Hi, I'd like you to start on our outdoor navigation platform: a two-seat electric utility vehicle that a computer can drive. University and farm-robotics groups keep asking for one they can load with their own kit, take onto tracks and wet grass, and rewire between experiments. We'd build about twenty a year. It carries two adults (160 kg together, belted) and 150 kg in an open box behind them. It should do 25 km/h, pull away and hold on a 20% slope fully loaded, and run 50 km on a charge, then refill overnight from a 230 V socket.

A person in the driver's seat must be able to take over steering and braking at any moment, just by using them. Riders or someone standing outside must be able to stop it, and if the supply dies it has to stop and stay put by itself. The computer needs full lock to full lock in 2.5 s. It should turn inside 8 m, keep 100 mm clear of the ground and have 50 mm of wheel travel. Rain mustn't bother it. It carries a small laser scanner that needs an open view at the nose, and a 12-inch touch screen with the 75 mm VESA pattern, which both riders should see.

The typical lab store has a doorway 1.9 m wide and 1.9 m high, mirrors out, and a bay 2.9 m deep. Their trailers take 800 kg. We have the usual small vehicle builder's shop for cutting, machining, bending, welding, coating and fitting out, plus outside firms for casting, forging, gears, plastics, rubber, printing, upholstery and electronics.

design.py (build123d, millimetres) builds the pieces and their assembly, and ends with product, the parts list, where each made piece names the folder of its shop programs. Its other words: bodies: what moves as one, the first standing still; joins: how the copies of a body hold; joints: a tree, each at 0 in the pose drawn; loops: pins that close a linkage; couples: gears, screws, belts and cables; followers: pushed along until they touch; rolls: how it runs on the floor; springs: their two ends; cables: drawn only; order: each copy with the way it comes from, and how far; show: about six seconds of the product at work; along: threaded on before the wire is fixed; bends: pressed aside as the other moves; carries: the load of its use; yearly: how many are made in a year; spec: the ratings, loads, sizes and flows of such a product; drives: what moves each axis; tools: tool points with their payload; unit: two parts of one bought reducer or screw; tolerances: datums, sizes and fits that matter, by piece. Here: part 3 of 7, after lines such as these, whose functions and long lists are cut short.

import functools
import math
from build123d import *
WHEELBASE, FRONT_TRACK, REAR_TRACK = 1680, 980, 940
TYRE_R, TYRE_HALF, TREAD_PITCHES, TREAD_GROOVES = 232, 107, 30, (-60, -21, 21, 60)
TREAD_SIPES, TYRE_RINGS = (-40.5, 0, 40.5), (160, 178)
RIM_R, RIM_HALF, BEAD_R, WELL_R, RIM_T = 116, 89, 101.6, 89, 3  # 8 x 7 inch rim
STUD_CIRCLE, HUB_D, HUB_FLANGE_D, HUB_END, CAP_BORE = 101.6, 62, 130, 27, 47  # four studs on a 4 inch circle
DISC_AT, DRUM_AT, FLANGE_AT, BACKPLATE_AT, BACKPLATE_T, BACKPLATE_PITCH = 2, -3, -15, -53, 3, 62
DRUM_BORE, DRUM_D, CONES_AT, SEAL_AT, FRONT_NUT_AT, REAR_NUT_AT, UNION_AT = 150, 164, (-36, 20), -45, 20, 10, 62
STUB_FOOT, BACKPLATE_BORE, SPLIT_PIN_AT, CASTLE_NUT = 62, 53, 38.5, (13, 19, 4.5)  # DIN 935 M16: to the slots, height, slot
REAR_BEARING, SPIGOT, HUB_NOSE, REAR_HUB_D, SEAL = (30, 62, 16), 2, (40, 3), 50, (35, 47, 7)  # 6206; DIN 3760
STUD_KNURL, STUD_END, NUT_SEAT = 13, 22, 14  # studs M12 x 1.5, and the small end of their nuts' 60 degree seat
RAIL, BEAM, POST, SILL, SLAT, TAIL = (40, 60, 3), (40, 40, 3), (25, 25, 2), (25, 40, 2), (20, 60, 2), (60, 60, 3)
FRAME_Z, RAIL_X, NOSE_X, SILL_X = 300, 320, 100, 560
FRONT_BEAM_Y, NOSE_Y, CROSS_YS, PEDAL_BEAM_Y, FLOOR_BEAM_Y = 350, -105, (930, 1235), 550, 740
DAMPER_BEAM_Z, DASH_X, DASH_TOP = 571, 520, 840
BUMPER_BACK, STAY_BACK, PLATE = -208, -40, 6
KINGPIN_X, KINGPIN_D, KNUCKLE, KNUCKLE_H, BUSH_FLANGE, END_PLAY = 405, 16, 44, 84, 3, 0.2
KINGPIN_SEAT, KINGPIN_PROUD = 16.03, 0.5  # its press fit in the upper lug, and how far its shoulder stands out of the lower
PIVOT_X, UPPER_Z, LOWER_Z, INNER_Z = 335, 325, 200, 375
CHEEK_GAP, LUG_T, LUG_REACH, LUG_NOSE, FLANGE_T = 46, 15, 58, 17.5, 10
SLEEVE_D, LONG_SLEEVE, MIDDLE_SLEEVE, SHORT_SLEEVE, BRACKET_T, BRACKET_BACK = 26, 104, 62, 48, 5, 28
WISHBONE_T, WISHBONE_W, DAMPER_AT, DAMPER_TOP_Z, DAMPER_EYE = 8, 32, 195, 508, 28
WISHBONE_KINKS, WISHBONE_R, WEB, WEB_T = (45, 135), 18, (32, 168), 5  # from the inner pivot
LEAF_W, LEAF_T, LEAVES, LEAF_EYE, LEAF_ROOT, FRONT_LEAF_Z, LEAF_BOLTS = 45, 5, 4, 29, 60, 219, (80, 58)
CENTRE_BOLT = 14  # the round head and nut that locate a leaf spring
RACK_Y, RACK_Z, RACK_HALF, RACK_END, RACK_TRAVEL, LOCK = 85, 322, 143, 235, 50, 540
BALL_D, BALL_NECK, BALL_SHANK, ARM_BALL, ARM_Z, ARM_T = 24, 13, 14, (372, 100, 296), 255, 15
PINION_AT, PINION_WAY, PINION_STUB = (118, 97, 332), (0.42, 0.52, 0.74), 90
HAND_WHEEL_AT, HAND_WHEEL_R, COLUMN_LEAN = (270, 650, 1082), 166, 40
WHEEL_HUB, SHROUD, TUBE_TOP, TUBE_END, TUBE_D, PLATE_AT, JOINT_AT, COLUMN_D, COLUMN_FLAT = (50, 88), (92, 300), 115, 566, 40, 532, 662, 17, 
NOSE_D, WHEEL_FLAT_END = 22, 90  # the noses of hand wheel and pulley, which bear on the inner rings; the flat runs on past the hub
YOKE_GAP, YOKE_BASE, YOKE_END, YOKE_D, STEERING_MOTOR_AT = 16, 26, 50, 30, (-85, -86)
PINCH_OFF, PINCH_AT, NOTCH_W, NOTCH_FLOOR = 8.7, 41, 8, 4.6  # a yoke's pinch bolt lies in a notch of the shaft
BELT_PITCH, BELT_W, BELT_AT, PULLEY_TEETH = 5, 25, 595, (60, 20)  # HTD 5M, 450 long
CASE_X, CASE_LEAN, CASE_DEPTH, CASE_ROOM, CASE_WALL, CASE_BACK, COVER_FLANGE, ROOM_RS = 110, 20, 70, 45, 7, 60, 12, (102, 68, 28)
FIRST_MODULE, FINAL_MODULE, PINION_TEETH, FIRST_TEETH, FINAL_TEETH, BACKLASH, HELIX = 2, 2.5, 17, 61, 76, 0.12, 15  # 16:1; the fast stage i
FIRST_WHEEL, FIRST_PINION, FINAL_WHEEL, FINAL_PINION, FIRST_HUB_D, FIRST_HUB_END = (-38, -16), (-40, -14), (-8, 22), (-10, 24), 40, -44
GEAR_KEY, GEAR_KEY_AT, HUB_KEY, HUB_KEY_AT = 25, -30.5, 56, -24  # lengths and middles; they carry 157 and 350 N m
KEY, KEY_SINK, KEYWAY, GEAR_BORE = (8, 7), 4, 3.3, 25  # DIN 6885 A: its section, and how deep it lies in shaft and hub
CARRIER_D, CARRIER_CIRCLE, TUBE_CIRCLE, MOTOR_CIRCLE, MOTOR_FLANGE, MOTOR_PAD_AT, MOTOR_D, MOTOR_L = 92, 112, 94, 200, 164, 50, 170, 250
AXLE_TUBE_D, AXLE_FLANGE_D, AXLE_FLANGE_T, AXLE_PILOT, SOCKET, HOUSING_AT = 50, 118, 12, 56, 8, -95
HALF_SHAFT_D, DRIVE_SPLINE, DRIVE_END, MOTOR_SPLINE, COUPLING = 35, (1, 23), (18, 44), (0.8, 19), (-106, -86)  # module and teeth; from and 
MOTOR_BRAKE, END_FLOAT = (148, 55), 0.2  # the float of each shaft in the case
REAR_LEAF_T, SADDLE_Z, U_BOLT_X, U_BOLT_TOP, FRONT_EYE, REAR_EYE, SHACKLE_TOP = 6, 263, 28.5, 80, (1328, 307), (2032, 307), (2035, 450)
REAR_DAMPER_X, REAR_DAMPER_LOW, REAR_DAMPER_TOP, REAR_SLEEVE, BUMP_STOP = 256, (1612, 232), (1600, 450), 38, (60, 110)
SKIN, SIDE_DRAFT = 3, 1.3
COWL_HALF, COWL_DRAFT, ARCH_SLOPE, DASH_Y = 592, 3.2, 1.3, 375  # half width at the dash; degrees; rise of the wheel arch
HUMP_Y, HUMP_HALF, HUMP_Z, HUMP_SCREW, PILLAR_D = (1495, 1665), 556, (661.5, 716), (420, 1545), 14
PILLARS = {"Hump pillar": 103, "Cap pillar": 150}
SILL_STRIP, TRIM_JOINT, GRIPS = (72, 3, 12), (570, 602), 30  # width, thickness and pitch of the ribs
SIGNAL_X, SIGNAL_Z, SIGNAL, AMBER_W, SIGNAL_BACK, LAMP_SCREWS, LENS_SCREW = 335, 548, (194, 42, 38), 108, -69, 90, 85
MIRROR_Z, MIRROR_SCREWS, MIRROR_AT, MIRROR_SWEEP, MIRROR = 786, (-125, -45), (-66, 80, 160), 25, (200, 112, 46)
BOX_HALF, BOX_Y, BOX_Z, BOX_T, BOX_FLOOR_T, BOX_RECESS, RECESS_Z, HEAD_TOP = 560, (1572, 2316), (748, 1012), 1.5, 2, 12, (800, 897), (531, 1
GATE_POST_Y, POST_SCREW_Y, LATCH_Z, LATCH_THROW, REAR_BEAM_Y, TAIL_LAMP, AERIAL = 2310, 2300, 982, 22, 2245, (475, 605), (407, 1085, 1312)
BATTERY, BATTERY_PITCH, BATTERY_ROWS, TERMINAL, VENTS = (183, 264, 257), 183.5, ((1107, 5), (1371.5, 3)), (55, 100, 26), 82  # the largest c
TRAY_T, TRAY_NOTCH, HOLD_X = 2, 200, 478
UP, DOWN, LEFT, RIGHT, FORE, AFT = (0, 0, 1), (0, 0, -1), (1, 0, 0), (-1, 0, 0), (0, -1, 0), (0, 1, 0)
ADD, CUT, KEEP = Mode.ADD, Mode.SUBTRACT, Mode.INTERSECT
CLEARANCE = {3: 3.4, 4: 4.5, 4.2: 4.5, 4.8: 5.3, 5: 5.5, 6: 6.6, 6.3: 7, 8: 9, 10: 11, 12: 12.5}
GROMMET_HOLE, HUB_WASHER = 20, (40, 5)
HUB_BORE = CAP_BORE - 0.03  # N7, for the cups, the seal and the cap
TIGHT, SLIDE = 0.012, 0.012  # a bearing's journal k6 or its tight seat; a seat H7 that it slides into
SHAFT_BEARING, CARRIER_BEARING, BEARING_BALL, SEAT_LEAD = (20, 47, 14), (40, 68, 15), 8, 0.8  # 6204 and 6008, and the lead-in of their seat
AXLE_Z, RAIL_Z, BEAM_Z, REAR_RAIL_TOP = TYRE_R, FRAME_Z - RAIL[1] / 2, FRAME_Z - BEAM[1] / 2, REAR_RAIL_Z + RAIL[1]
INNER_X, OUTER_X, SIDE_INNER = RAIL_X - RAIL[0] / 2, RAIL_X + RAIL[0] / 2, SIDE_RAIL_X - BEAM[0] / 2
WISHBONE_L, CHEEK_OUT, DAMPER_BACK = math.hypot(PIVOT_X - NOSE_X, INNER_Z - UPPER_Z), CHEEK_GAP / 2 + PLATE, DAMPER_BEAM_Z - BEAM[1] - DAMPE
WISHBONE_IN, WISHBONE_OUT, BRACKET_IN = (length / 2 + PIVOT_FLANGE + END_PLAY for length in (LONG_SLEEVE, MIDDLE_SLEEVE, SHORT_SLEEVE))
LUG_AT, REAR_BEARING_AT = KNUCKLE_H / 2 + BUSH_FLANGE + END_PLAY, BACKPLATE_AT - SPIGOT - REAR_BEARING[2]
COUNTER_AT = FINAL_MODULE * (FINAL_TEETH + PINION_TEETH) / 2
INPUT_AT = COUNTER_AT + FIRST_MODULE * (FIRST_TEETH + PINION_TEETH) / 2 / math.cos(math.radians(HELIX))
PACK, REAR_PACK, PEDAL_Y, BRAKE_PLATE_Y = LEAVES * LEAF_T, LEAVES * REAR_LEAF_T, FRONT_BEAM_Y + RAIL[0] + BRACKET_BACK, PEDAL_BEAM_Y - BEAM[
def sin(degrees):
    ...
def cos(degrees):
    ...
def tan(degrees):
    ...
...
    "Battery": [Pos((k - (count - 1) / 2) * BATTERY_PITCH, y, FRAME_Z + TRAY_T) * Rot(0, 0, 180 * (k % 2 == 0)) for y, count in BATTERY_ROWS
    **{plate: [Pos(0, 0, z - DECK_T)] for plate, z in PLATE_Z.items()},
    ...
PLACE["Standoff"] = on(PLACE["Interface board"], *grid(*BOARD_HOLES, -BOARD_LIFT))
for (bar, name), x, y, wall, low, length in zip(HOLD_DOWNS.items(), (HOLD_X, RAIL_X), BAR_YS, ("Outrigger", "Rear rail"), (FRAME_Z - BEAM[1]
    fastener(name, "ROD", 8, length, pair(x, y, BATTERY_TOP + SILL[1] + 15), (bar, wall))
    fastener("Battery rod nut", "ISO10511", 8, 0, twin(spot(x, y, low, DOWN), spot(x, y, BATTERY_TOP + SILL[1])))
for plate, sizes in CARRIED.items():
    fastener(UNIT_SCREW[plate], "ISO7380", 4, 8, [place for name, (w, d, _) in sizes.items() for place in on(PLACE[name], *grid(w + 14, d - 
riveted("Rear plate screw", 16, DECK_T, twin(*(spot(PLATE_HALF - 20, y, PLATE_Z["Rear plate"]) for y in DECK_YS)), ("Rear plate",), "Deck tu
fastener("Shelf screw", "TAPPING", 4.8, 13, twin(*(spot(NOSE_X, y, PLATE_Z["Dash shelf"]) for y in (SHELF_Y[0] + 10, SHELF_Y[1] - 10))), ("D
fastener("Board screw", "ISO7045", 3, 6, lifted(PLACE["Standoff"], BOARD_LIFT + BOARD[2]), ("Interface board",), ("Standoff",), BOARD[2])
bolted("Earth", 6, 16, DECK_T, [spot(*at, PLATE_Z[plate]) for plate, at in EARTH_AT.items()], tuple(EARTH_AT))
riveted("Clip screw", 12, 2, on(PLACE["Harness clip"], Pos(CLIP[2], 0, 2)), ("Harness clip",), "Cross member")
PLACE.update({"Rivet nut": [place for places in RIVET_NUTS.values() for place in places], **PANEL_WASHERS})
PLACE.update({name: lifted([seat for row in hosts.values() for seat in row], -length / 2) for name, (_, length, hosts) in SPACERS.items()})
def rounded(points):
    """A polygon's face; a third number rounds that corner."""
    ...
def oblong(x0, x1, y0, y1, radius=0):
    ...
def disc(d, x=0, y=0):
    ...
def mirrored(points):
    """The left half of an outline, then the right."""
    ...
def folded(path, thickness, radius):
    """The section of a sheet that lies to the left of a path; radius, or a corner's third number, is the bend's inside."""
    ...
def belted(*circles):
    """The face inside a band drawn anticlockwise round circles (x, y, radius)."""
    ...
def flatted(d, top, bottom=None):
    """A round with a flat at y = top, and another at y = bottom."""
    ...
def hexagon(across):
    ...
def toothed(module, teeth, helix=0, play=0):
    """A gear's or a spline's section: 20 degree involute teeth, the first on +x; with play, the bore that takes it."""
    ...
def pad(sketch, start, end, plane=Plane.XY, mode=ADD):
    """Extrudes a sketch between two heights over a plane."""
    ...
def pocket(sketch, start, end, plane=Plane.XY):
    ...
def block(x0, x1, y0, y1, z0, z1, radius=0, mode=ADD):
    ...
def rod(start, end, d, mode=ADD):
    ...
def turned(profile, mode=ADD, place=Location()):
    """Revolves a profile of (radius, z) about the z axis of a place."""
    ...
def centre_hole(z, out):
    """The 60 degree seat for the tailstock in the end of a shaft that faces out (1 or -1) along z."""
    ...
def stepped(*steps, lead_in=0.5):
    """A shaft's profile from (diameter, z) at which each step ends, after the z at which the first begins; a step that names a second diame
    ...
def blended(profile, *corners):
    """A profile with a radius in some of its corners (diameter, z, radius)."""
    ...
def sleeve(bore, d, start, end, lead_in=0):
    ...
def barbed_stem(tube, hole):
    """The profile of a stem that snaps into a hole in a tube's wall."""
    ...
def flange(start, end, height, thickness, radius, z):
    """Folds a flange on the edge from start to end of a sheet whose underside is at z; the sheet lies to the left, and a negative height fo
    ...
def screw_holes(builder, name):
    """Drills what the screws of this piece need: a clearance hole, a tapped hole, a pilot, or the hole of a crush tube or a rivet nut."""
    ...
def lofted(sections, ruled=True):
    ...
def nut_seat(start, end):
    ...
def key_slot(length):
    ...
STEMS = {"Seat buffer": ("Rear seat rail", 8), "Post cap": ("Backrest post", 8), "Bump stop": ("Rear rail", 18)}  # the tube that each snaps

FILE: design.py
def make_battery_tray():
    (front, long_row), (rear, short_row) = BATTERY_ROWS
    wide, narrow = (count * BATTERY_PITCH / 2 - 1.5 for count in (long_row, short_row))
    y0, y1, y2 = front - BATTERY[1] / 2 + 1.5, front + BATTERY[1] / 2 - 1.5, rear + BATTERY[1] / 2 - 1.5
    notch = FRONT_EYE[0] + 30  # the spring's bolt goes in from there
    with BuildPart() as tray:
        pad(rounded(mirrored([(wide, y0), (wide, y1), (TRAY_NOTCH, y1, 10), (TRAY_NOTCH, notch, 10), (narrow, notch), (narrow, y2)])), 0, TRAY_T)
        for start, end in (((-wide, y0), (wide, y0)), ((wide, y0), (wide, y1)), ((-wide, y1), (-wide, y0)), ((wide, y1), (OUTER_X + 4, y1)), ((-OUTER_X - 4, y1), (-wide, y1)),
                           ((narrow, notch), (narrow, y2)), ((-narrow, y2), (-narrow, notch)), ((narrow, y2), (-narrow, y2))):
            along = (Vector(*end) - Vector(*start)).normalized() * 2
            flange(tuple(Vector(*start) + along)[:2], tuple(Vector(*end) - along)[:2], 22, TRAY_T, TRAY_T, 0)
        with Locations(*((place.position.X, place.position.Y + 60) for place in PLACE["Battery"])):
            Hole(10)  # drains
    return tray.part


def make_panel_tab():
    with BuildPart() as tab:
        pad(rounded([(-15, 0), (15, 0), (15, 28, 6), (-15, 28, 6)]), 0, -3, Plane.XZ)
        screw_holes(tab, "Panel tab")
    return tab.part

def make_lip_tab():
    _, y, z = (LIP_FACE * Pos(0, 0, -SKIN)).position
    with BuildPart() as tab:
        pad(folded([polar(12, 180 - ARCH_LEAN, y, z), (y + (z - FRAME_Z) / ARCH_SLOPE, FRAME_Z), (FRONT_BEAM_Y + 22, FRAME_Z)], 3, 3), -10, 10, Plane.YZ)
        screw_holes(tab, "Lip tab")
    return tab.part


def make_mirror_bracket():
    x, _, z = (COWL_FACE.inverse() * Pos(DASH_X - 8, DASH_Y - POST[0], MIRROR_Z)).position
    with BuildPart() as bracket:
        pad(folded([(x, z), (x + (-SKIN - z) * tan(COWL_DRAFT), -SKIN), (MIRROR_SCREWS[0] - 14, -SKIN)], 3, 3), -15, 15, Plane.XZ)
        screw_holes(bracket, "Mirror bracket")
    return bracket.part


def make_pillar(name):
    """Welded to a deck tube, it carries a cover."""
    with BuildPart() as pillar:
        pad(disc(PILLAR_D), -PILLARS[name], 0)
        screw_holes(pillar, name)
    return pillar.part


def make_lamp_shelf():
    with BuildPart() as shelf:
        pad(folded([(SIGNAL_BACK + 3, -44), (SIGNAL_BACK + 3, 0), (16, 0)], 3, 3), -80, 80, Plane.YZ)
        pocket(disc(16, 0, SIGNAL_Z - DAMPER_BEAM_Z - 4), 60, 80, Plane.XZ)  # for the signal lamp's lead
        screw_holes(shelf, "Lamp shelf")
    return shelf.part


def make_lamp_strap():
    with BuildPart() as strap:
        pad(rounded([(-12.5, -20, 4), (12.5, -20, 4), (12.5, BOX_Z[0] - TAIL_LAMP[1] - 4), (-12.5, BOX_Z[0] - TAIL_LAMP[1] - 4)]), 0, 4, Plane.XZ)
        screw_holes(strap, "Lamp strap")
    return strap.part


def make_beam_plug():
    half, inner = TAIL[0] / 2, TAIL[0] / 2 - TAIL[2]
    with BuildPart() as plug:
        block(-half, half, -half, half, 0, 5, 2 * TAIL[2])
        block(-inner, inner, -inner, inner, -15, 0, TAIL[2])
    return plug.part


# ---------------------------------------------------------------- wheels and brakes

def make_tyre():
    side = [(BEAD_R, RIM_HALF - 14), (BEAD_R, RIM_HALF - 5), (BEAD_R + 5, RIM_HALF), (RIM_R + 1, RIM_HALF), (RIM_R + 2, TYRE_HALF - 9), (150, TYRE_HALF - 1.5), (152, TYRE_HALF), (194, TYRE_HALF, 60), (TYRE_R - 7, TYRE_HALF - 13, 24), (TYRE_R, 30, 400)]
    room = [(BEAD_R + 12, RIM_HALF - 14), (150, TYRE_HALF - 12, 30), (TYRE_R - 18, TYRE_HALF - 14, 40)]
    pitch = 2 * math.pi * (TYRE_R - 8) / TREAD_PITCHES
    half = pitch / 2 - 0.4
    saw_tooth = rounded([(-half, -5), (half - 4, 1), (half - 4, -5), (half, -5), (half, 5), (-half, -1)])
    with BuildPart() as tyre:
        flip = lambda points: [(r, -u, *radius) for r, u, *radius in points[::-1]]
        turned([*side, *flip(side), *flip(room)[::-1], *room[::-1]])
        grooves = []
        for k in range(TREAD_PITCHES):
            for row, u in enumerate(TREAD_GROOVES):
                plane = Plane(Rot(0, 0, (k + row % 2 / 2) * 360 / TREAD_PITCHES) * spot(TYRE_R - 9, 0, u, LEFT))
                grooves.append(Solid.extrude(plane * saw_tooth, plane.z_dir * 12))
            for row, u in enumerate(TREAD_SIPES):
                plane = Plane(Rot(0, 0, (k + 0.25 + row % 2 / 2) * 360 / TREAD_PITCHES) * spot(TYRE_R - 6, 0, u, LEFT) * Rot(0, 0, 35 * (-1) ** row))
                grooves.append(Solid.extrude(plane * oblong(-1, 1, -11, 11), plane.z_dir * 9))
        add(grooves, mode=CUT)
        for r in TYRE_RINGS:
            for side in (1, -1):
                turned(oblong(r - 1, r + 1, side * (TYRE_HALF - 1.2), side * (TYRE_HALF + 1)), CUT)
    return tyre.part


def make_rim():
    half = [(RIM_R, RIM_HALF + 9), (RIM_R, RIM_HALF, 2), (BEAD_R, RIM_HALF), (BEAD_R, 64, 6), (WELL_R, 48, 6)]
    with BuildPart() as rim:
        turned(folded([*((r, -u, *radius) for r, u, *radius in half), *half[::-1]], RIM_T, 1))
        turned(sleeve(HUB_D + 0.3, 2 * WELL_R - 2, DISC_AT, DISC_AT + RIM_T))
        rod((WELL_R - 8, 0, 36), (WELL_R + 2, 0, 36), 11.3, CUT)
        for seat in ring(STUD_CIRCLE, 4, DISC_AT, UP, 0):
            turned([(0, 0), *nut_seat(0, RIM_T), (0, RIM_T)], CUT, seat)
    return rim.part


def make_valve():
    with BuildPart() as valve:
        rod((WELL_R - 10, 0, 36), (WELL_R + 2, 0, 36), 11.3)
        rod((WELL_R - 9, 0, 33), (WELL_R - 19, 0, 66), 8)
    return valve.part


def stud_holes(d):
    with PolarLocations(STUD_CIRCLE / 2, 4):
        Hole(d / 2)


def make_brake_drum():
    mouth = BACKPLATE_AT + 6
    with BuildPart() as drum:
        turned([(HUB_D / 2 + 0.1, DRUM_AT), (DRUM_BORE / 2, DRUM_AT), (DRUM_BORE / 2, mouth), (DRUM_D / 2, mouth), (DRUM_D / 2, DISC_AT, 6), (HUB_D / 2 + 0.1, DISC_AT)])
        stud_holes(CLEARANCE[12])
    return drum.part


def make_backplate():
    """With its two shoes, the wheel cylinder and the anchor. In front its bore centres on the stub axle, at the rear its spigot in the bearing's seat."""
    face = BACKPLATE_AT + BACKPLATE_T
    with BuildPart() as plate:
        turned(sleeve(DRUM_BORE - 24, DRUM_BORE - 1, face, face + 26))
        block(-80, 80, -22, 22, face, face + 26, mode=CUT)
        pad(disc(DRUM_D), BACKPLATE_AT, face)
        rod((UNION_AT - 4, -26, face + 9), (UNION_AT - 4, 26, face + 9), 20)
        block(-68, -54, -26, 26, face, face + 16)
        rod((UNION_AT, 0, BACKPLATE_AT - 7), (UNION_AT, 0, face), 12)  # the brake line's union
        pad(disc(REAR_BEARING[1] - 0.05), BACKPLATE_AT - SPIGOT, BACKPLATE_AT)
        Hole(BACKPLATE_BORE / 2)
        screw_holes(plate, "Backplate")
    return plate.part


def hub_outside(start, d):
    return [(d / 2, start), (d / 2, FLANGE_AT), (HUB_FLANGE_D / 2, FLANGE_AT), (HUB_FLANGE_D / 2, DRUM_AT), (HUB_D / 2, DRUM_AT), (HUB_D / 2, HUB_END - 1), (HUB_D / 2 - 1, HUB_END), (HUB_BORE / 2 + 0.5, HUB_END), (HUB_BORE / 2, HUB_END - 0.5)]


def make_front_hub():
    shoulders = CONES_AT[0] + 15.25, CONES_AT[1] - 15.25
    with BuildPart() as hub:
        turned([*hub_outside(SEAL_AT - 1, HUB_D), (HUB_BORE / 2, shoulders[1]), (20, shoulders[1]), (20, shoulders[0]), (HUB_BORE / 2, shoulders[0]), (HUB_BORE / 2, SEAL_AT - 0.5), (HUB_BORE / 2 + 0.5, SEAL_AT - 1)])
        stud_holes(STUD_KNURL)
    return hub.part


REAR_HUB_AT = BACKPLATE_AT - SPIGOT


def make_rear_hub():
    """Its nose clamps the bearing's inner ring."""
    bore, nose, shoulder = REAR_BEARING[0] / 2, HUB_NOSE[0] / 2, REAR_HUB_AT + HUB_NOSE[1]
    with BuildPart() as hub:
        turned([(nose, REAR_HUB_AT), (nose, shoulder), *hub_outside(shoulder, REAR_HUB_D), (HUB_BORE / 2, REAR_NUT_AT), (bore, REAR_NUT_AT), (bore, REAR_HUB_AT + 0.5), (bore + 0.5, REAR_HUB_AT)])
        block(0, bore + KEYWAY, -KEY[0] / 2, KEY[0] / 2, REAR_HUB_AT, REAR_NUT_AT, mode=CUT)
        stud_holes(STUD_KNURL)
    return hub.part


def make_hub_washer():
    with BuildPart() as washer:
        pad(disc(HUB_WASHER[0]) - disc(16.5), 0, HUB_WASHER[1])
    return washer.part


def make_dust_cap():
    r = CAP_BORE / 2 + 0.03  # its sprung skirt is sold 0.3 over the bore, and drawn as it sits
    with BuildPart() as cap:
        turned(folded([(r, HUB_END - 6), (r, HUB_END + 22, 7), (0, HUB_END + 22)], 1, 1))
        turned(sleeve(CAP_BORE - 1, CAP_BORE + 4, HUB_END, HUB_END + 2))  # the bead that it is driven home on
    return cap.part


def make_stub_axle():
    """Its wide foot is welded to the knuckle and into the brake flange, well away from the fillet that the wheel bends."""
    face = BACKPLATE_AT + BACKPLATE_T
    profile = stepped(BACKPLATE_AT - FLANGE_T, (STUB_FOOT, BACKPLATE_AT - SPIGOT - 0.5), (BACKPLATE_BORE - 0.06, face), (SEAL[0], CONES_AT[0] - 3), (SEAL[0], CONES_AT[0], 30), (19.99, FRONT_NUT_AT - 4), (13, FRONT_NUT_AT), (16, FRONT_NUT_AT + 25), lead_in=1)
    with BuildPart() as stub:
        turned(blended(profile, (SEAL[0], face, 3)))
        centre_hole(FRONT_NUT_AT + 25, 1)
        rod((-9, 0, SPLIT_PIN_AT), (9, 0, SPLIT_PIN_AT), 4, CUT)
    return stub.part


def make_brake_flange():
    with BuildPart() as plate:
        pad(oblong(-40, 40, -44, 44, 8), BACKPLATE_AT - FLANGE_T, BACKPLATE_AT)
        Hole(STUB_FOOT / 2 + 0.15)
        screw_holes(plate, "Brake flange")
    return plate.part


# ---------------------------------------------------------------- front suspension

def make_knuckle():
    """A square bar that stands upright; its ends and its bore follow the kingpin."""
    kingpin = Plane(PLACE["Knuckle"][0].inverse() * KINGPINS[0])
    with BuildPart() as knuckle:
        Box(KNUCKLE, KNUCKLE, 2 * KNUCKLE_H)
        pad(disc(2 * KNUCKLE), -KNUCKLE_H / 2, KNUCKLE_H / 2, kingpin, KEEP)
        pocket(disc(22), -KNUCKLE_H, KNUCKLE_H, kingpin)  # for flanged bushes 16 x 22
    return knuckle.part


def make_kingpin():
    """Its seat in the upper lug keeps it from turning; the nut tightens on its shoulder, and leaves the knuckle its end play."""
    top, shoulder, journal = LUG_AT + LUG_T, -LUG_AT - LUG_T - KINGPIN_PROUD, KINGPIN_D - 0.03
    with BuildPart() as pin:
        turned(stepped(shoulder - 20, (12, shoulder - 2.5), (9.6, shoulder), (journal, LUG_AT), (journal, LUG_AT + 2, KINGPIN_SEAT), (KINGPIN_SEAT, top), (24, top + 5), lead_in=1))
        centre_hole(shoulder - 20, -1)
    return pin.part


def make_kingpin_lug():
    """It lies square to the kingpin, with an edge against each cheek."""
    kingpin = Plane(KINGPINS[0])
    front, rear = ((side * (CHEEK_GAP - LUG_T * kingpin.z_dir.Y) / 2 - (LUG_AT + LUG_T / 2) * kingpin.z_dir.Y) / kingpin.y_dir.Y for side in (-1, 1))
    with BuildPart() as lug:
        pad(rounded([(-LUG_REACH, front), (-30, front), (LUG_NOSE, -LUG_NOSE + 2, LUG_NOSE - 2), (LUG_NOSE, LUG_NOSE, LUG_NOSE - 2), (-30, rear), (-LUG_REACH, rear)]), -LUG_T / 2, LUG_T / 2)
        Hole(KINGPIN_D / 2)
    return lug.part


def make_upright_cheek():
    ear, low, high, top = KINGPIN_X - PIVOT_X - 33, -LUG_AT - LUG_T - 11, LUG_AT + LUG_T + 6, UPPER_Z - AXLE_Z + 20
    with BuildPart() as cheek:
        pad(rounded([(-18, low + 17, 10), (8, low), (ear, low, 4), (ear, -LUG_AT, 3), (22, -LUG_AT + 14, 8), (22, LUG_AT - 10, 8), (ear, LUG_AT, 3), (ear, high, 4), (20, high + 12, 8), (20, top, 18), (-20, top, 18)]), -PLATE / 2, PLATE / 2, Plane.XZ)
        pocket(disc(SLEEVE_D + 0.2, 0, UPPER_Z - AXLE_Z), -PLATE, PLATE, Plane.XZ)
        screw_holes(cheek, "Upright cheek")
    return cheek.part


def make_steering_arm():
    x, y = ARM_BALL[0] - KINGPIN_X, ARM_BALL[1]
    with BuildPart() as arm:
        pad(rounded([(-14, KNUCKLE / 2), (20, KNUCKLE / 2), (13, 60, 20), (x + 6, y + 24, 15), (x - 23, y + 5, 15), (-14, 52, 20)]), -ARM_T / 2, ARM_T / 2)
        pocket(disc(BALL_SHANK, x, y), -ARM_T, ARM_T)
    return arm.part


def make_wishbone_half():
    reach = WISHBONE_W / 2
    with BuildPart() as half:
        pad(folded([(-reach, WISHBONE_IN), *zip(WISHBONE_KINKS, (WISHBONE_IN, WISHBONE_OUT)), (WISHBONE_L + reach, WISHBONE_OUT)], WISHBONE_T, WISHBONE_R), -reach, reach)
        pad(oblong(-reach, WISHBONE_L + reach, -reach, reach, reach - 2), 0, -70, Plane.XZ, KEEP)
        for x, d in ((0, 12), (DAMPER_AT, 10), (WISHBONE_L, 12)):
            pocket(disc(d + 0.2, x), 0, -70, Plane.XZ)
    return half.part


def make_wishbone_web():
    """Welded between the two halves, it takes the braking force."""
    wide, narrow = WISHBONE_IN - 0.15, WISHBONE_OUT - 0.15
    edge = [(WEB[0], wide), (WISHBONE_KINKS[0], wide, WISHBONE_R), (WISHBONE_KINKS[1], narrow, WISHBONE_R + WISHBONE_T), (WEB[1], narrow)]
    with BuildPart() as web:
        pad(rounded([*((x, -y, *radius) for x, y, *radius in edge), *edge[::-1]]), -WEB_T / 2, WEB_T / 2)
    return web.part


def leaf_pack(pack, length, rise, start):
    """One arm of a leaf spring along x: the main leaf on top, each leaf under it shorter."""
    leaf = pack / LEAVES
    lift = lambda x: max(x - 12, 0) * (rise - (pack + LEAF_EYE) / 2 + leaf) / (length - 12)
    points = [(start, -pack / 2), (12, -pack / 2)]
    for k in range(LEAVES):
        x, z = length * (k + 1) / LEAVES, leaf * k - pack / 2
        points += [(x, z + lift(x)), (x, z + leaf + lift(x))]
    return rounded([*points, (12, pack / 2), (start, pack / 2)])


def make_leaf_arm(pack, length, rise, eye_width):
    """The part of a leaf spring that flexes beyond its clamp."""
    with BuildPart() as arm:
        pad(leaf_pack(pack, length, rise, 0), -LEAF_W / 2, LEAF_W / 2, Plane.XZ)
        pad(disc(pack), -LEAF_W / 2, LEAF_W / 2, Plane.XZ)
        pad(disc(LEAF_EYE, length, rise), -LEAF_W / 2, LEAF_W / 2, Plane.XZ)
        pad(disc(20, length, rise), -eye_width / 2, eye_width / 2, Plane.XZ)
        pocket(disc(12.1, length, rise), -30, 30, Plane.XZ)
    return arm.part


def make_leaf_seat():
    with BuildPart() as seat:
        block(3 - LEAF_ROOT, LEAF_ROOT - 3, -LEAF_W / 2, LEAF_W / 2, -PACK / 2, PACK / 2)
        block(10 - LEAF_ROOT, LEAF_ROOT - 10, -LEAF_W / 2, LEAF_W / 2, PACK / 2, PACK / 2 + 5)
        pad(disc(CENTRE_BOLT), PACK / 2, PACK / 2 + 10)
        for side in (1, -1):
            pocket(disc(PACK + 0.1, side * LEAF_ROOT), -30, 30, Plane.XZ)
    return seat.part


def make_leaf_clamp():
    with BuildPart() as clamp:
        pad(oblong(5 - LEAF_ROOT, LEAF_ROOT - 5, -46, 46, 8), -8, 0)
        screw_holes(clamp, "Leaf clamp")
    return clamp.part


def damper_eye(z, width):
    pad(disc(DAMPER_EYE, 0, z), -DAMPER_EYE / 2 + 1, DAMPER_EYE / 2 - 1, Plane.XZ)
    pad(disc(17, 0, z), -width / 2, width / 2, Plane.XZ)
    pocket(disc(10.1, 0, z), -width, width, Plane.XZ)


def make_damper(stroke, eye_width):
    """The barrel; the piston's ends of travel are the suspension's stops."""
    short, _, long = stroke
    with BuildPart() as barrel:
        turned(stepped(11, (30, short - 18), lead_in=3))
        turned(sleeve(0, 24, 40, 48 + long - short), CUT)
        rod((0, 0, 40), (0, 0, short), 11.1, CUT)
        damper_eye(0, eye_width)
    return barrel.part


def make_damper_rod(stroke, eye_width):
    short, length, _ = stroke
    with BuildPart() as piston:
        turned(stepped(40 + length - short, (23.9, 48 + length - short), (11, length - 11)))
        damper_eye(length, eye_width)
    return piston.part

# ---------------------------------------------------------------- steering

def make_rack_housing():
    foot, pinion = FRAME_Z - RACK_Z, Plane(RACK.inverse() * PINION)
    with BuildPart() as housing:
        rod((-RACK_HALF, 0, 0), (RACK_HALF, 0, 0), 38)
        pad(disc(38), -14, 38, pinion)
        for side in (1, -1):
            block(side * NOSE_X - 14, side * NOSE_X + 14, -39, 62, foot, foot + 10, 6)
            rod((side * (RACK_TRAVEL + 8), 0, 0), (side * (RACK_TRAVEL + 8), 0, 26), 20)
            rod((side * (RACK_TRAVEL + 8), 0, 0), (side * (RACK_TRAVEL + 8), 0, 26), 12, CUT)
        rod((-RACK_HALF, 0, 0), (RACK_HALF, 0, 0), 20.1, CUT)
        rod((-RACK_TRAVEL - 10, 0, 0), (RACK_TRAVEL + 10, 0, 0), 24.4, CUT)
        pocket(disc(COLUMN_D + 0.1), -6, 38, pinion)
        pocket(disc(24.4), 18, 28, pinion)
        screw_holes(housing, "Rack housing")
    return housing.part


def make_rack_bar():
    """Its collar meets the housing at full lock, where the limit switches sense it."""
    with BuildPart() as bar:
        rod((22 - RACK_END, 0, 0), (RACK_END - 22, 0, 0), 20)
        rod((-10, 0, 0), (10, 0, 0), 24)
        rod((-RACK_END, 0, 0), (RACK_END, 0, 0), BALL_NECK)
        with Locations(*pair(RACK_END, 0, 0)):
            Sphere(BALL_D / 2, rotation=(0, 90, 0))
    return bar.part


def pinch_notch(z):
    block(-10, 10, NOTCH_FLOOR, 10, z - NOTCH_W / 2, z + NOTCH_W / 2, mode=CUT)


def make_pinion():
    with BuildPart() as pinion:
        turned(stepped(-1, (COLUMN_D, 18.1), (24, 27.9), (COLUMN_D, PINION_STUB - YOKE_BASE - 3)))
        block(-10, 10, COLUMN_D / 2 - COLUMN_FLAT, 10, PINION_STUB - YOKE_END, PINION_STUB, mode=CUT)
        pinch_notch(PINION_STUB - PINCH_AT)
    return pinion.part


def make_bellows():
    length, folds = RACK_END - RACK_HALF - RACK_TRAVEL - 8, 4
    with BuildPart() as bellows:
        outside = [(15 + 4 * (k % 2 == 0), length * k / (2 * folds)) for k in range(2 * folds)]
        turned([*outside, (12, length), (10.1, length), *((r - 2, z) for r, z in outside[::-1])])
    return bellows.part


def make_tie_rod():
    upright = Plane(PLACE["Tie rod"][0].inverse() * PLACE["Ball stud"][0])
    with BuildPart() as tie:
        turned([(0, -3), (16, -3), (16, 16), (7, 24), (7, TIE_ROD_L - 52), (10, TIE_ROD_L - 52), (10, TIE_ROD_L - 10), (0, TIE_ROD_L - 10)])
        turned([(0, -3), (16, -3), (16, 16, 14), (0, 16)], place=upright.location)
        pocket(disc(33), -12, -3, upright)
        with Locations((0, 0, 0), (0, 0, TIE_ROD_L)):
            Sphere(BALL_D / 2 + 0.04, mode=CUT)
    return tie.part


def make_ball_stud():
    seat = ARM_Z + ARM_T - ARM_BALL[2]
    with BuildPart() as stud:
        turned(stepped(seat - ARM_T - 17, (12, seat - ARM_T + 1), (BALL_SHANK - 0.02, seat), (BALL_D, seat + 5), (16, 2 - BALL_D / 2, BALL_NECK), (BALL_NECK, 0)))
        Sphere(BALL_D / 2)
    return stud.part


def make_limit_switch():
    with BuildPart() as switch:
        turned(stepped(0, (12, 36), (9, 42)))
        pad(hexagon(17), 13, 17)
    return switch.part


def fork(place):
    """A universal joint's fork about its cross: ears on x, its shaft toward -z."""
    plane = Plane(place)
    pad(oblong(-YOKE_GAP - 6, YOKE_GAP + 6, -7, 7), -YOKE_BASE - 8, -YOKE_BASE, plane)
    for side in (1, -1):
        ear = Plane(place * spot(0, 0, 0, (side, 0, 0), UP))
        pad(rounded([(-YOKE_BASE, -7), (7, -7, 6.9), (7, 7, 6.9), (-YOKE_BASE, 7)]), YOKE_GAP, YOKE_GAP + 6, ear)
        pocket(disc(8.08), YOKE_GAP, YOKE_GAP + 6, ear)


def make_yoke():
    """A slit clamp."""
    half = YOKE_D / 2
    with BuildPart() as yoke:
        pad(disc(YOKE_D), -YOKE_END, -YOKE_BASE - 1)
        block(-half, half, 0, PINCH_OFF + 7.5, -YOKE_END, 9 - PINCH_AT, 2)
        fork(Location())
        pocket(flatted(COLUMN_D + 0.04, COLUMN_D / 2 - COLUMN_FLAT + 0.02), -YOKE_END, -YOKE_BASE - 2)
        block(-1, 1, 0, YOKE_D, -YOKE_END, -YOKE_BASE - 2, mode=CUT)
        rod((0, PINCH_OFF, -PINCH_AT), (half, PINCH_OFF, -PINCH_AT), 8.4, CUT)
        screw_holes(yoke, "Yoke")
    return yoke.part


def make_cross():
    with BuildPart() as cross:
        for way in (Vector(LEFT), Vector(AFT)):
            rod(way * -(YOKE_GAP + 6), way * (YOKE_GAP + 6), 8)
            rod(way * (0.1 - YOKE_GAP), way * (YOKE_GAP - 0.1), 10)
    return cross.part


def make_middle_shaft():
    """It shortens, so that the upper yoke comes off to change the belt."""  # its splined slide is drawn fixed
    with BuildPart() as shaft:
        low, high = LOWER_JOINT.position + SHAFT_WAY * (YOKE_BASE + 2), UPPER_JOINT.position - SHAFT_WAY * (YOKE_BASE + 2)
        rod(low, high, 18)
        rod(low + SHAFT_WAY * 12, (low + high) / 2, 22)
        for cross, way in zip(map(Plane, CROSSES), (SHAFT_WAY, -SHAFT_WAY)):
            fork(Plane(cross.origin, cross.y_dir, way).location)
    return shaft.part


def make_column_tube():
    seat, bore = (35 - TIGHT) / 2, TUBE_D / 2 - 4  # for bearings 6003
    with BuildPart() as tube:
        turned([(seat, -TUBE_END), (TUBE_D / 2, -TUBE_END), (TUBE_D / 2, -TUBE_TOP), (seat, -TUBE_TOP), (seat, -TUBE_TOP - 10), (bore, -TUBE_TOP - 10), (bore, 10 - TUBE_END), (seat, 10 - TUBE_END)])
        screw_holes(tube, "Column tube")
    return tube.part


def make_column_shaft():
    """Tight in the upper bearing; it slides through the lower one."""
    flat, end = COLUMN_D / 2 - COLUMN_FLAT, YOKE_BASE + 3 - JOINT_AT
    with BuildPart() as shaft:
        turned(stepped(end, (COLUMN_D - 0.03, 11 - TUBE_END), (20, -TUBE_TOP - 10), (COLUMN_D + TIGHT, -WHEEL_HUB[0] - 2), (9.6, 1 - WHEEL_HUB[0]), (12, 19 - WHEEL_HUB[0]), lead_in=1))
        centre_hole(end, -1)
        centre_hole(19 - WHEEL_HUB[0], 1)
        block(-10, 10, flat, 10, end, -TUBE_END - 2, mode=CUT)
        pinch_notch(PINCH_AT - JOINT_AT)
        block(-10, 10, flat, 10, -WHEEL_FLAT_END, -WHEEL_HUB[0] - 2, mode=CUT)
    return shaft.part


def make_motor_plate():
    """Holds the column's foot and the steering motor; its leg is welded to the lower dash tube."""
    x, y = STEERING_MOTOR_AT
    knee = (DASH_Y - POST[0] - HAND_WHEEL_AT[1] + PLATE_AT * sin(COLUMN_LEAN)) / cos(COLUMN_LEAN)
    with BuildPart() as plate:
        pad(folded([polar(88, COLUMN_LEAN - 90, knee, -PLATE_AT), (knee, -PLATE_AT), (y - 42, -PLATE_AT)], PLATE, 8), x - 42, 36, Plane.YZ)
        pocket(disc(TUBE_D + 0.3), -PLATE_AT - PLATE, -PLATE_AT)
        pocket(belted((x - 60, y, 13), (x + 2, y, 13)), -PLATE_AT - PLATE, -PLATE_AT)  # the motor slides in from the side
        for a in (26, -26):
            for b in (26, -26):
                pocket(belted((x + a - 3, y + b, 3.3), (x + a + 3, y + b, 3.3)), -PLATE_AT - PLATE, -PLATE_AT)  # slots to tension the belt
    return plate.part


def make_column_gusset():
    on_tube = lambda y: (y, HAND_WHEEL_AT[2] - (HAND_WHEEL_AT[1] - y) / tan(COLUMN_LEAN) + TUBE_D / 2 / sin(COLUMN_LEAN))
    with BuildPart() as gusset:
        pad(rounded([on_tube(DASH_Y - 48), on_tube(DASH_Y - 4), (DASH_Y - 4, DASH_TOP - POST[1]), (DASH_Y - 22, DASH_TOP - POST[1]), (DASH_Y - 52, on_tube(DASH_Y - 48)[1] + 8)]), -PLATE / 2, PLATE / 2, Plane.YZ)
    return gusset.part


def pulley_radius(teeth):
    return teeth * BELT_PITCH / 2 / math.pi - 0.572  # HTD 5M: the pitch line lies in the belt


def make_pulley(teeth, bore, flat, hub, screw, nose_end=0):
    """A set screw in the hub bears on the shaft's flat. The column's pulley is set against the lower bearing, and holds the column against a pull."""  # without its teeth
    r, half = pulley_radius(teeth), BELT_W / 2 + 1
    with BuildPart() as pulley:
        turned([(0, -half - 1), (r + 3, -half - 1), (r + 3, -half), (r, -half), (r, half), (r + 3, half), (r + 3, half + 1), (hub / 2, half + 1), (hub / 2, half + 13), (0, half + 13)])
        pocket(flatted(bore + 0.04, flat + 0.02), -20, 30)
        if nose_end:
            turned(sleeve(bore + 0.04, NOSE_D, half + 13, nose_end))
        z = FASTENER[screw][1] * 2 + 9
        rod((0, 0, z), (0, hub, z), FASTENER[screw][1], CUT)
    return pulley.part


def make_steering_belt():
    band = lambda out: belted((0, 0, pulley_radius(PULLEY_TEETH[0]) + out), (*STEERING_MOTOR_AT, pulley_radius(PULLEY_TEETH[1]) + out))
    with BuildPart() as belt:
        pad(band(1.74), -BELT_W / 2, BELT_W / 2)
        pocket(band(0), -BELT_W, BELT_W)
    return belt.part


def make_steering_motor():
    """A right-angle gearmotor with a clutch on top of its gearbox."""
    with BuildPart() as motor:
        block(-36, 36, -36, 36, 0, 64, 8)
        rod((-30, -6, 38), (-180, -6, 38), 64)
        rod((-180, -6, 38), (-196, -6, 38), 44)
        pad(disc(56), 64, 90)
        pad(disc(25), -32, 0)
        pocket(disc(12.06), -32, 40)
        pocket(disc(30.2), 20, 30)
        screw_holes(motor, "Steering motor")
    return motor.part


def make_steering_motor_shaft():
    end = PLATE_AT - BELT_AT - BELT_W / 2
    with BuildPart() as shaft:
        turned(stepped(end, (12, 20.1), (30, 29.9), (12, 39)))
        block(-8, 8, 5, 8, end, -34, mode=CUT)
    return shaft.part


def make_hand_wheel():
    """Its nut clamps the steel hub and the upper bearing against the shaft's shoulder, which holds the column against a push."""
    top, bottom = -WHEEL_HUB[0], -WHEEL_HUB[1]
    with BuildPart() as wheel:
        turned(oblong(HAND_WHEEL_R - 14, HAND_WHEEL_R + 14, -14, 14, 13.5))
        with PolarLocations(HAND_WHEEL_R - 4.5, GRIPS, 6), Locations((0, 0, -4.5)):
            Sphere(10, rotation=(90, 0, 0))  # finger grips
        turned([(0, bottom), (30, bottom), (48, top + 6, 12), (48, top + 32, 10), (0, top + 32)])
        for turn, width in ((12, 26), (168, 26), (90, 18)):
            add(lofted([Rot(0, 0, turn) * spot(x, 0, z, LEFT) * oblong(-w, w, -7, 7, 6) for x, z, w in ((30, top + 14, width + 6), (HAND_WHEEL_R - 40, -14, width - 8), (HAND_WHEEL_R - 2, -2, width))]))
        pocket(disc(40), top, 0)
        pocket(flatted(COLUMN_D + 0.04, COLUMN_D / 2 - COLUMN_FLAT + 0.02), bottom, top)
        turned(sleeve(COLUMN_D + 0.2, NOSE_D, -TUBE_TOP, bottom))
    return wheel.part


def make_hand_wheel_cap():
    top = 32 - WHEEL_HUB[0]
    with BuildPart() as cap:
        turned([(0, top + 7), (30, top + 5, 4), (30, top), (20, top), (20, top - 8), (18, top - 8), (18, top + 1), (0, top + 1)])
    return cap.part


STALKS = (((20, -8, -112), (128, -92, -96)), ((24, 6, -118), (178, -84, -98)), ((-24, 8, -122), (-118, 122, -136)))


def make_column_switch():
    """Light, signal and direction stalks; the absolute angle sensor is inside."""
    with BuildPart() as switch:
        pad(disc(70), -TUBE_TOP - 26, -SHROUD[0] - 3)
        for root, tip in STALKS:
            middle = (Vector(root) + Vector(tip)) / 2
            rod(root, middle, 10)
            turned([(0, 0), (7, 0), (9, (middle - Vector(tip)).length, 6), (0, (middle - Vector(tip)).length)], place=Plane(middle, z_dir=Vector(tip) - middle).location)
        pocket(disc(TUBE_D), -TUBE_TOP - 26, -TUBE_TOP)
        pocket(disc(24), -TUBE_TOP, 0)
    return switch.part


def make_column_shroud():
    top, bottom = -SHROUD[0], -SHROUD[1]
    body = lambda wall: lofted([Pos(0, 0, z) * oblong(wall - w, w - wall, wall - up, down - wall, r - wall) for z, w, up, down, r in (
        (bottom + wall, 38, 56, 40, 30), (bottom + 60, 50, 72, 48, 40), (top - 60, 54, 60, 52, 40), (top + wall, 48, 48, 48, 40))])
    with BuildPart() as shroud:
        add(body(0))
        add(body(2.5), mode=CUT)
        block(-25, 25, -25, 25, bottom - 20, bottom, 18)
        pocket(disc(TUBE_D + 0.6), bottom - 20, bottom + 5)
        pocket(disc(14, 0, -38), bottom - 20, bottom + 5)  # for the switch's lead
        for root, tip in STALKS:
            pad(oblong(0, 90, -10, 10), root[2] - 14, top, Plane(Pos(root[0], root[1], 0) * Rot(0, 0, slope(tip[1] - root[1], tip[0] - root[0]))), CUT)
        screw_holes(shroud, "Column shroud")
    return shroud.part


# ---------------------------------------------------------------- rear axle

def case_outline(wall):
    return belted(*((x, y, r + wall) for x, y, r in (*ROOM, ROOM[1])))


def motor_pad():
    return oblong(INPUT_AT - MOTOR_FLANGE / 2, INPUT_AT + MOTOR_FLANGE / 2, -MOTOR_FLANGE / 2, MOTOR_FLANGE / 2, 12)


def bearing_pad():
    return belted((COUNTER_AT, 0, 30), (INPUT_AT, 0, 30))


def case_flange(*pads):
    """The wall with a lobe round each screw and dowel, blended for a cutter of 20."""
    with BuildSketch() as lobed:
        add([case_outline(CASE_WALL), *pads])
        with Locations(*CASE_BOLTS, *CASE_DOWELS):
            Circle(10)
        offset(amount=11)
        offset(amount=-11)
    return lobed.sketch.face()


def gear_room(way):
    """Cuts the room and the seats of the bearings into the half that lies that way; the cover's seats leave the shafts their float."""
    room = CASE_ROOM + END_FLOAT * (way > 0)
    pocket(case_outline(0), 0, way * CASE_ROOM)
    for (x, _, _), (_, d, width) in zip(ROOM, (CARRIER_BEARING, SHAFT_BEARING, SHAFT_BEARING)):
        r, floor = (d + SLIDE) / 2, room + width
        turned([(radius, way * z) for radius, z in ((0, CASE_ROOM), (r + SEAT_LEAD, CASE_ROOM), (r, CASE_ROOM + SEAT_LEAD), (r, floor), (0, floor))], CUT, Pos(x, 0, 0))
    pocket(disc(AXLE_PILOT), 0, way * CASE_DEPTH)
    for x in (COUNTER_AT, INPUT_AT):
        pocket(disc(35, x), 0, way * (CASE_ROOM + 16))
    for x, y in CASE_DOWELS:
        pocket(disc(8, x, y), 0, way * COVER_FLANGE)


def make_gear_case():
    with BuildPart() as case:
        pad(case_flange(), 0, -MOTOR_PAD_AT)
        pad(case_flange(motor_pad()), -MOTOR_PAD_AT, -CASE_BACK)
        pad(disc(AXLE_FLANGE_D), -CASE_BACK, -CASE_DEPTH)
        pad(motor_pad(), -CASE_BACK, -CASE_DEPTH)
        gear_room(-1)
        pocket(disc(35, INPUT_AT), 0, -CASE_DEPTH)  # lip seal
        pocket(disc(60, INPUT_AT), 3 - CASE_DEPTH, -CASE_DEPTH)  # the motor's pilot
        screw_holes(case, "Gear case")
    return case.part


def make_gear_cover():
    with BuildPart() as cover:
        pad(case_flange(), 0, COVER_FLANGE)
        pad(case_outline(CASE_WALL), COVER_FLANGE, CASE_BACK)
        pad(disc(AXLE_FLANGE_D), CASE_BACK, CASE_DEPTH)
        pad(bearing_pad(), CASE_BACK, CASE_DEPTH)
        gear_room(1)
        for plug in PLACE["Plug ring"]:
            pocket(disc(10, *tuple((CASE.inverse() * plug).position)[:2]), CASE_ROOM, CASE_BACK)
        screw_holes(cover, "Gear cover")
    return cover.part


def make_breather():
    with BuildPart() as breather:
        turned(stepped(-14, (10, 0), (12, 10), (16, 20), lead_in=1))
        pad(hexagon(17), 0, 6)
        pocket(disc(4), -14, 12)
        rod((-8, 0, 9), (8, 0, 9), 2, CUT)
    return breather.part


def tip_diameter(module, teeth, helix=0):
    return round(module * (teeth / cos(helix) + 2), 2)


def neck_diameter(module, teeth):
    """Behind a spline, where the hob runs out."""
    return math.floor(module * (teeth - 2.5))


JOURNAL = CASE_ROOM + 14
INPUT_PROFILE = stepped(COUPLING[0], (tip_diameter(*MOTOR_SPLINE), COUPLING[1]), (neck_diameter(*MOTOR_SPLINE), -CASE_DEPTH - 3), (17.8, -CASE_DEPTH, 20 + TIGHT), (20 + TIGHT, -CASE_ROOM),
                        (25, FIRST_PINION[0]), (tip_diameter(FIRST_MODULE, PINION_TEETH, HELIX), FIRST_PINION[1]), (25, CASE_ROOM), (20 + TIGHT, JOURNAL))
COUNTER_PROFILE = stepped(-JOURNAL, (20 + TIGHT, -CASE_ROOM), (GEAR_BORE + TIGHT, FIRST_WHEEL[1]), (32, FINAL_PINION[0]), (tip_diameter(FINAL_MODULE, PINION_TEETH), FINAL_PINION[1]), (25, CASE_ROOM), (20 + TIGHT, JOURNAL))

FIRST_PROFILE = [(GEAR_BORE / 2, FIRST_HUB_END + 0.5), (GEAR_BORE / 2 + 0.5, FIRST_HUB_END), (FIRST_HUB_D / 2, FIRST_HUB_END), (FIRST_HUB_D / 2, FIRST_WHEEL[0]),
                 *sleeve(GEAR_BORE, tip_diameter(FIRST_MODULE, FIRST_TEETH, HELIX), *FIRST_WHEEL, 0.5)[2:]]
FINAL_PROFILE = sleeve(CARRIER_D, tip_diameter(FINAL_MODULE, FINAL_TEETH), *FINAL_WHEEL, 0.5)


def cut_teeth(module, teeth, span, helix=0):
    """A positive helix is right-handed; the first tooth crosses +x in the middle of the span."""
    gaps, width = (disc(tip_diameter(module, teeth, helix) + 4) - toothed(module, teeth, helix)).face(), span[1] - span[0]
    twist = math.degrees(2 * width * sin(helix) / module / teeth)
    if helix:
        add(Solid.extrude_linear_with_rotation(Pos(0, 0, span[0]) * Rot(0, 0, -twist / 2) * gaps, (0, 0, span[0]), (0, 0, width), twist), mode=CUT)
    else:
        pocket(gaps, *span)


def make_input_shaft():
    with BuildPart() as shaft:
        turned(INPUT_PROFILE)
        centre_hole(COUPLING[0], -1)
        centre_hole(JOURNAL, 1)
        cut_teeth(FIRST_MODULE, PINION_TEETH, FIRST_PINION, HELIX)
        cut_teeth(*MOTOR_SPLINE, COUPLING)
    return shaft.part


def make_countershaft():
    with BuildPart() as shaft:
        turned(COUNTER_PROFILE)
        centre_hole(-JOURNAL, -1)
        centre_hole(JOURNAL, 1)
        cut_teeth(FINAL_MODULE, PINION_TEETH, FINAL_PINION)
        pocket(key_slot(GEAR_KEY), 0, KEY[1], Plane.YZ.shift_origin((0, 0, GEAR_KEY_AT)).offset(GEAR_BORE / 2 - KEY_SINK))
    return shaft.part


def make_first_wheel():
    with BuildPart() as wheel:
        turned(FIRST_PROFILE)
        cut_teeth(FIRST_MODULE, FIRST_TEETH, FIRST_WHEEL, -HELIX)
        block(0, GEAR_BORE / 2 + KEYWAY, -KEY[0] / 2, KEY[0] / 2, FIRST_HUB_END, FIRST_WHEEL[1], mode=CUT)
    return wheel.part


def make_final_wheel():
    with BuildPart() as wheel:
        turned(FINAL_PROFILE)
        cut_teeth(FINAL_MODULE, FINAL_TEETH, FINAL_WHEEL)
        screw_holes(wheel, "Final wheel")
    return wheel.part


def make_differential():
    """The carrier."""  # without its bevel pinions
    with BuildPart() as carrier:
        turned(stepped(-CASE_ROOM - 15, (40, -CASE_ROOM), (48, 4 - CASE_ROOM), (CARRIER_D - 0.03, FINAL_WHEEL[1]), (CARRIER_CIRCLE + 20, FINAL_WHEEL[1] + 12), (70, CASE_ROOM - 4), (48, CASE_ROOM), (40, CASE_ROOM + 15)))
        Hole(16.55)
        for side in (1, -1):
            pocket(disc(60.4), side * 11.9, side * 26.1)
        screw_holes(carrier, "Differential")
    return carrier.part


def make_side_gear():
    with BuildPart() as gear:
        turned(stepped(12, (60, 26), (33, CASE_ROOM + 13)))
        pocket(toothed(*DRIVE_SPLINE, play=0.08), DRIVE_END[0] - 2, DRIVE_END[1] + 1)
        pocket(disc(tip_diameter(*DRIVE_SPLINE) + 0.5), DRIVE_END[1] + 1, CASE_DEPTH)
    return gear.part


def make_axle_flange():
    bore, pilot = AXLE_TUBE_D / 2 - 4, AXLE_PILOT / 2 - 0.03
    with BuildPart() as plate:
        turned([(bore, -4), (pilot - 0.5, -4), (pilot, -3.5), (pilot, 0), (AXLE_FLANGE_D / 2, 0), (AXLE_FLANGE_D / 2, AXLE_FLANGE_T), (AXLE_TUBE_D / 2 + 0.15, AXLE_FLANGE_T),
                (AXLE_TUBE_D / 2 + 0.15, AXLE_FLANGE_T - SOCKET), (bore, AXLE_FLANGE_T - SOCKET)])
        screw_holes(plate, "Axle flange")
    return plate.part


def axle_length(side):
    """From the case's joint to the middle of the tyre."""
    return REAR_TRACK / 2 - side * CASE_X


def make_axle_tube(side):
    with BuildPart() as tube:
        turned(sleeve(AXLE_TUBE_D - 8, AXLE_TUBE_D, 0, axle_length(side) + HOUSING_AT + SOCKET - TUBE_START))
    return tube.part


def make_bearing_housing():
    """Takes a lip seal 35 x 47 and a bearing 6206, which the backplate's spigot holds in."""
    socket, seat, face, floor = AXLE_TUBE_D / 2 + 0.15, (REAR_BEARING[1] + SLIDE) / 2, BACKPLATE_AT, REAR_BEARING_AT
    with BuildPart() as housing:
        turned([(socket, HOUSING_AT), (37, HOUSING_AT), (37, face - 12), (54, face - 12), (54, face), (seat + 0.5, face), (seat, face - 0.5), (seat, floor), (HUB_BORE / 2 + 0.5, floor), (HUB_BORE / 2, floor - 1.5), (HUB_BORE / 2, floor - 9),
                (21, floor - 9), (21, HOUSING_AT + SOCKET), (socket, HOUSING_AT + SOCKET)])
        screw_holes(housing, "Bearing housing")
    return housing.part


def half_shaft_profile(side):
    """A long cone leads it through the seal."""
    start, neck, seat = -axle_length(side), neck_diameter(*DRIVE_SPLINE), REAR_BEARING[0]
    profile = stepped(start + DRIVE_END[0], (tip_diameter(*DRIVE_SPLINE), start + DRIVE_END[1]), (neck, start + CASE_ROOM + 13), (neck, start + CASE_DEPTH + 16, HALF_SHAFT_D), (HALF_SHAFT_D, REAR_BEARING_AT),
                      (seat + TIGHT, REAR_HUB_AT), (seat + TIGHT, REAR_HUB_AT + 2, seat - 0.02), (seat - 0.02, REAR_NUT_AT - 4), (13, REAR_NUT_AT), (16, REAR_NUT_AT + 25), lead_in=1)
    return blended(profile, (seat + TIGHT, REAR_BEARING_AT, 1))


def make_half_shaft(side):
    with BuildPart() as shaft:
        turned(half_shaft_profile(side))
        centre_hole(REAR_NUT_AT + 25, 1)
        cut_teeth(*DRIVE_SPLINE, [z - axle_length(side) for z in DRIVE_END])
        pocket(key_slot(HUB_KEY), 0, KEY[1], Plane.YZ.shift_origin((0, 0, HUB_KEY_AT)).offset(REAR_BEARING[0] / 2 - KEY_SINK))
    return shaft.part


MOTOR_TOP = Location() * Rot(0, 0, 90 - CASE_LEAN)
MOTOR_STUDS = [MOTOR_TOP * spot(MOTOR_D / 2 + 16, y, -CASE_DEPTH - MOTOR_L + 60, LEFT) for y in (-32, 0, 32)]
ENCODER_PLUG = MOTOR_TOP * spot(MOTOR_D / 2 + 12, 0, -CASE_DEPTH - MOTOR_L + 26, LEFT)
BRAKE_PLUG = MOTOR_TOP * spot(MOTOR_BRAKE[0] / 2 + 10, 0, -CASE_DEPTH - MOTOR_L - MOTOR_BRAKE[1] + 18, LEFT)


def make_motor_stator():
    """With the brake on its far end: springs clamp the rotor's disc whenever the coil is dead, and the lever frees it for towing."""  # without the brake's inside
    face, half, end, (d, length) = -CASE_DEPTH, MOTOR_FLANGE / 2, -CASE_DEPTH - MOTOR_L, MOTOR_BRAKE
    with BuildPart() as stator:
        turned([(0, face + 2.5), (29.97, face + 2.5), (29.97, face), (MOTOR_D / 2 - 4, face), (MOTOR_D / 2 - 4, face - 30), (MOTOR_D / 2, face - 30), (MOTOR_D / 2, face - MOTOR_L, 10), (0, face - MOTOR_L)])
        pad(oblong(-half, half, -half, half, 12), face - 12, face)
        pad(oblong(MOTOR_D / 2 - 20, MOTOR_D / 2 + 4, -48, 48), face - MOTOR_L + 40, face - MOTOR_L + 80, Plane(MOTOR_TOP))
        for stud in MOTOR_STUDS:
            pad(disc(8), -14, 0, Plane(stud))
        pad(disc(20), -16, 0, Plane(ENCODER_PLUG))  # the plug of the encoder and the temperature sensor
        turned([(0, end), (d / 2, end), (d / 2, end - length, 4), (0, end - length)])
        pad(disc(16), -14, 0, Plane(BRAKE_PLUG))
        turned(stepped(d / 2 - 4, (8, d / 2 + 40), (18, d / 2 + 60), lead_in=3), place=MOTOR_TOP * spot(0, 0, end - 20, FORE))
        turned(stepped(face - MOTOR_L + 12, (30.06, face - MOTOR_L + 39.9), (101, face - 39.9), (30.06, face + 4)), CUT)
        screw_holes(stator, "Motor stator")
    return stator.part


def make_motor_rotor():
    face = -CASE_DEPTH
    with BuildPart() as rotor:
        turned(stepped(face - MOTOR_L + 14, (30, face - MOTOR_L + 40), (100, face - 40), (30, face - 4)))
        pocket(toothed(*MOTOR_SPLINE, play=0.08), COUPLING[0] - 2, face)
    return rotor.part


def make_bump_stop():
    d, height = BUMP_STOP
    with BuildPart() as stop:
        turned([*barbed_stem(*STEMS["Bump stop"]), (d / 2, 0), (d / 2, 30), (d / 2 - 6, height, 8), (0, height)])
    return stop.part


def make_saddle():
    with BuildPart() as saddle:
        pad(rounded([(-24, 10), (24, 10), (24, SADDLE_Z - AXLE_Z), (-24, SADDLE_Z - AXLE_Z)]), -LEAF_W / 2, LEAF_W / 2, Plane.YZ)
        pocket(disc(AXLE_TUBE_D + 0.1), -LEAF_W, LEAF_W, Plane.YZ)
        Hole(CENTRE_BOLT / 2 + 0.2)
    return saddle.part


def make_damper_lug():
    reach = REAR_DAMPER_LOW[0] - WHEELBASE
    with BuildPart() as lug:
        pad(belted((0, 0, 34), (reach, 0, 16)), -PLATE / 2, PLATE / 2, Plane.YZ)
        pocket(disc(AXLE_TUBE_D + 0.3), -PLATE, PLATE, Plane.YZ)
        pocket(disc(CLEARANCE[10], reach), -PLATE, PLATE, Plane.YZ)
    return lug.part
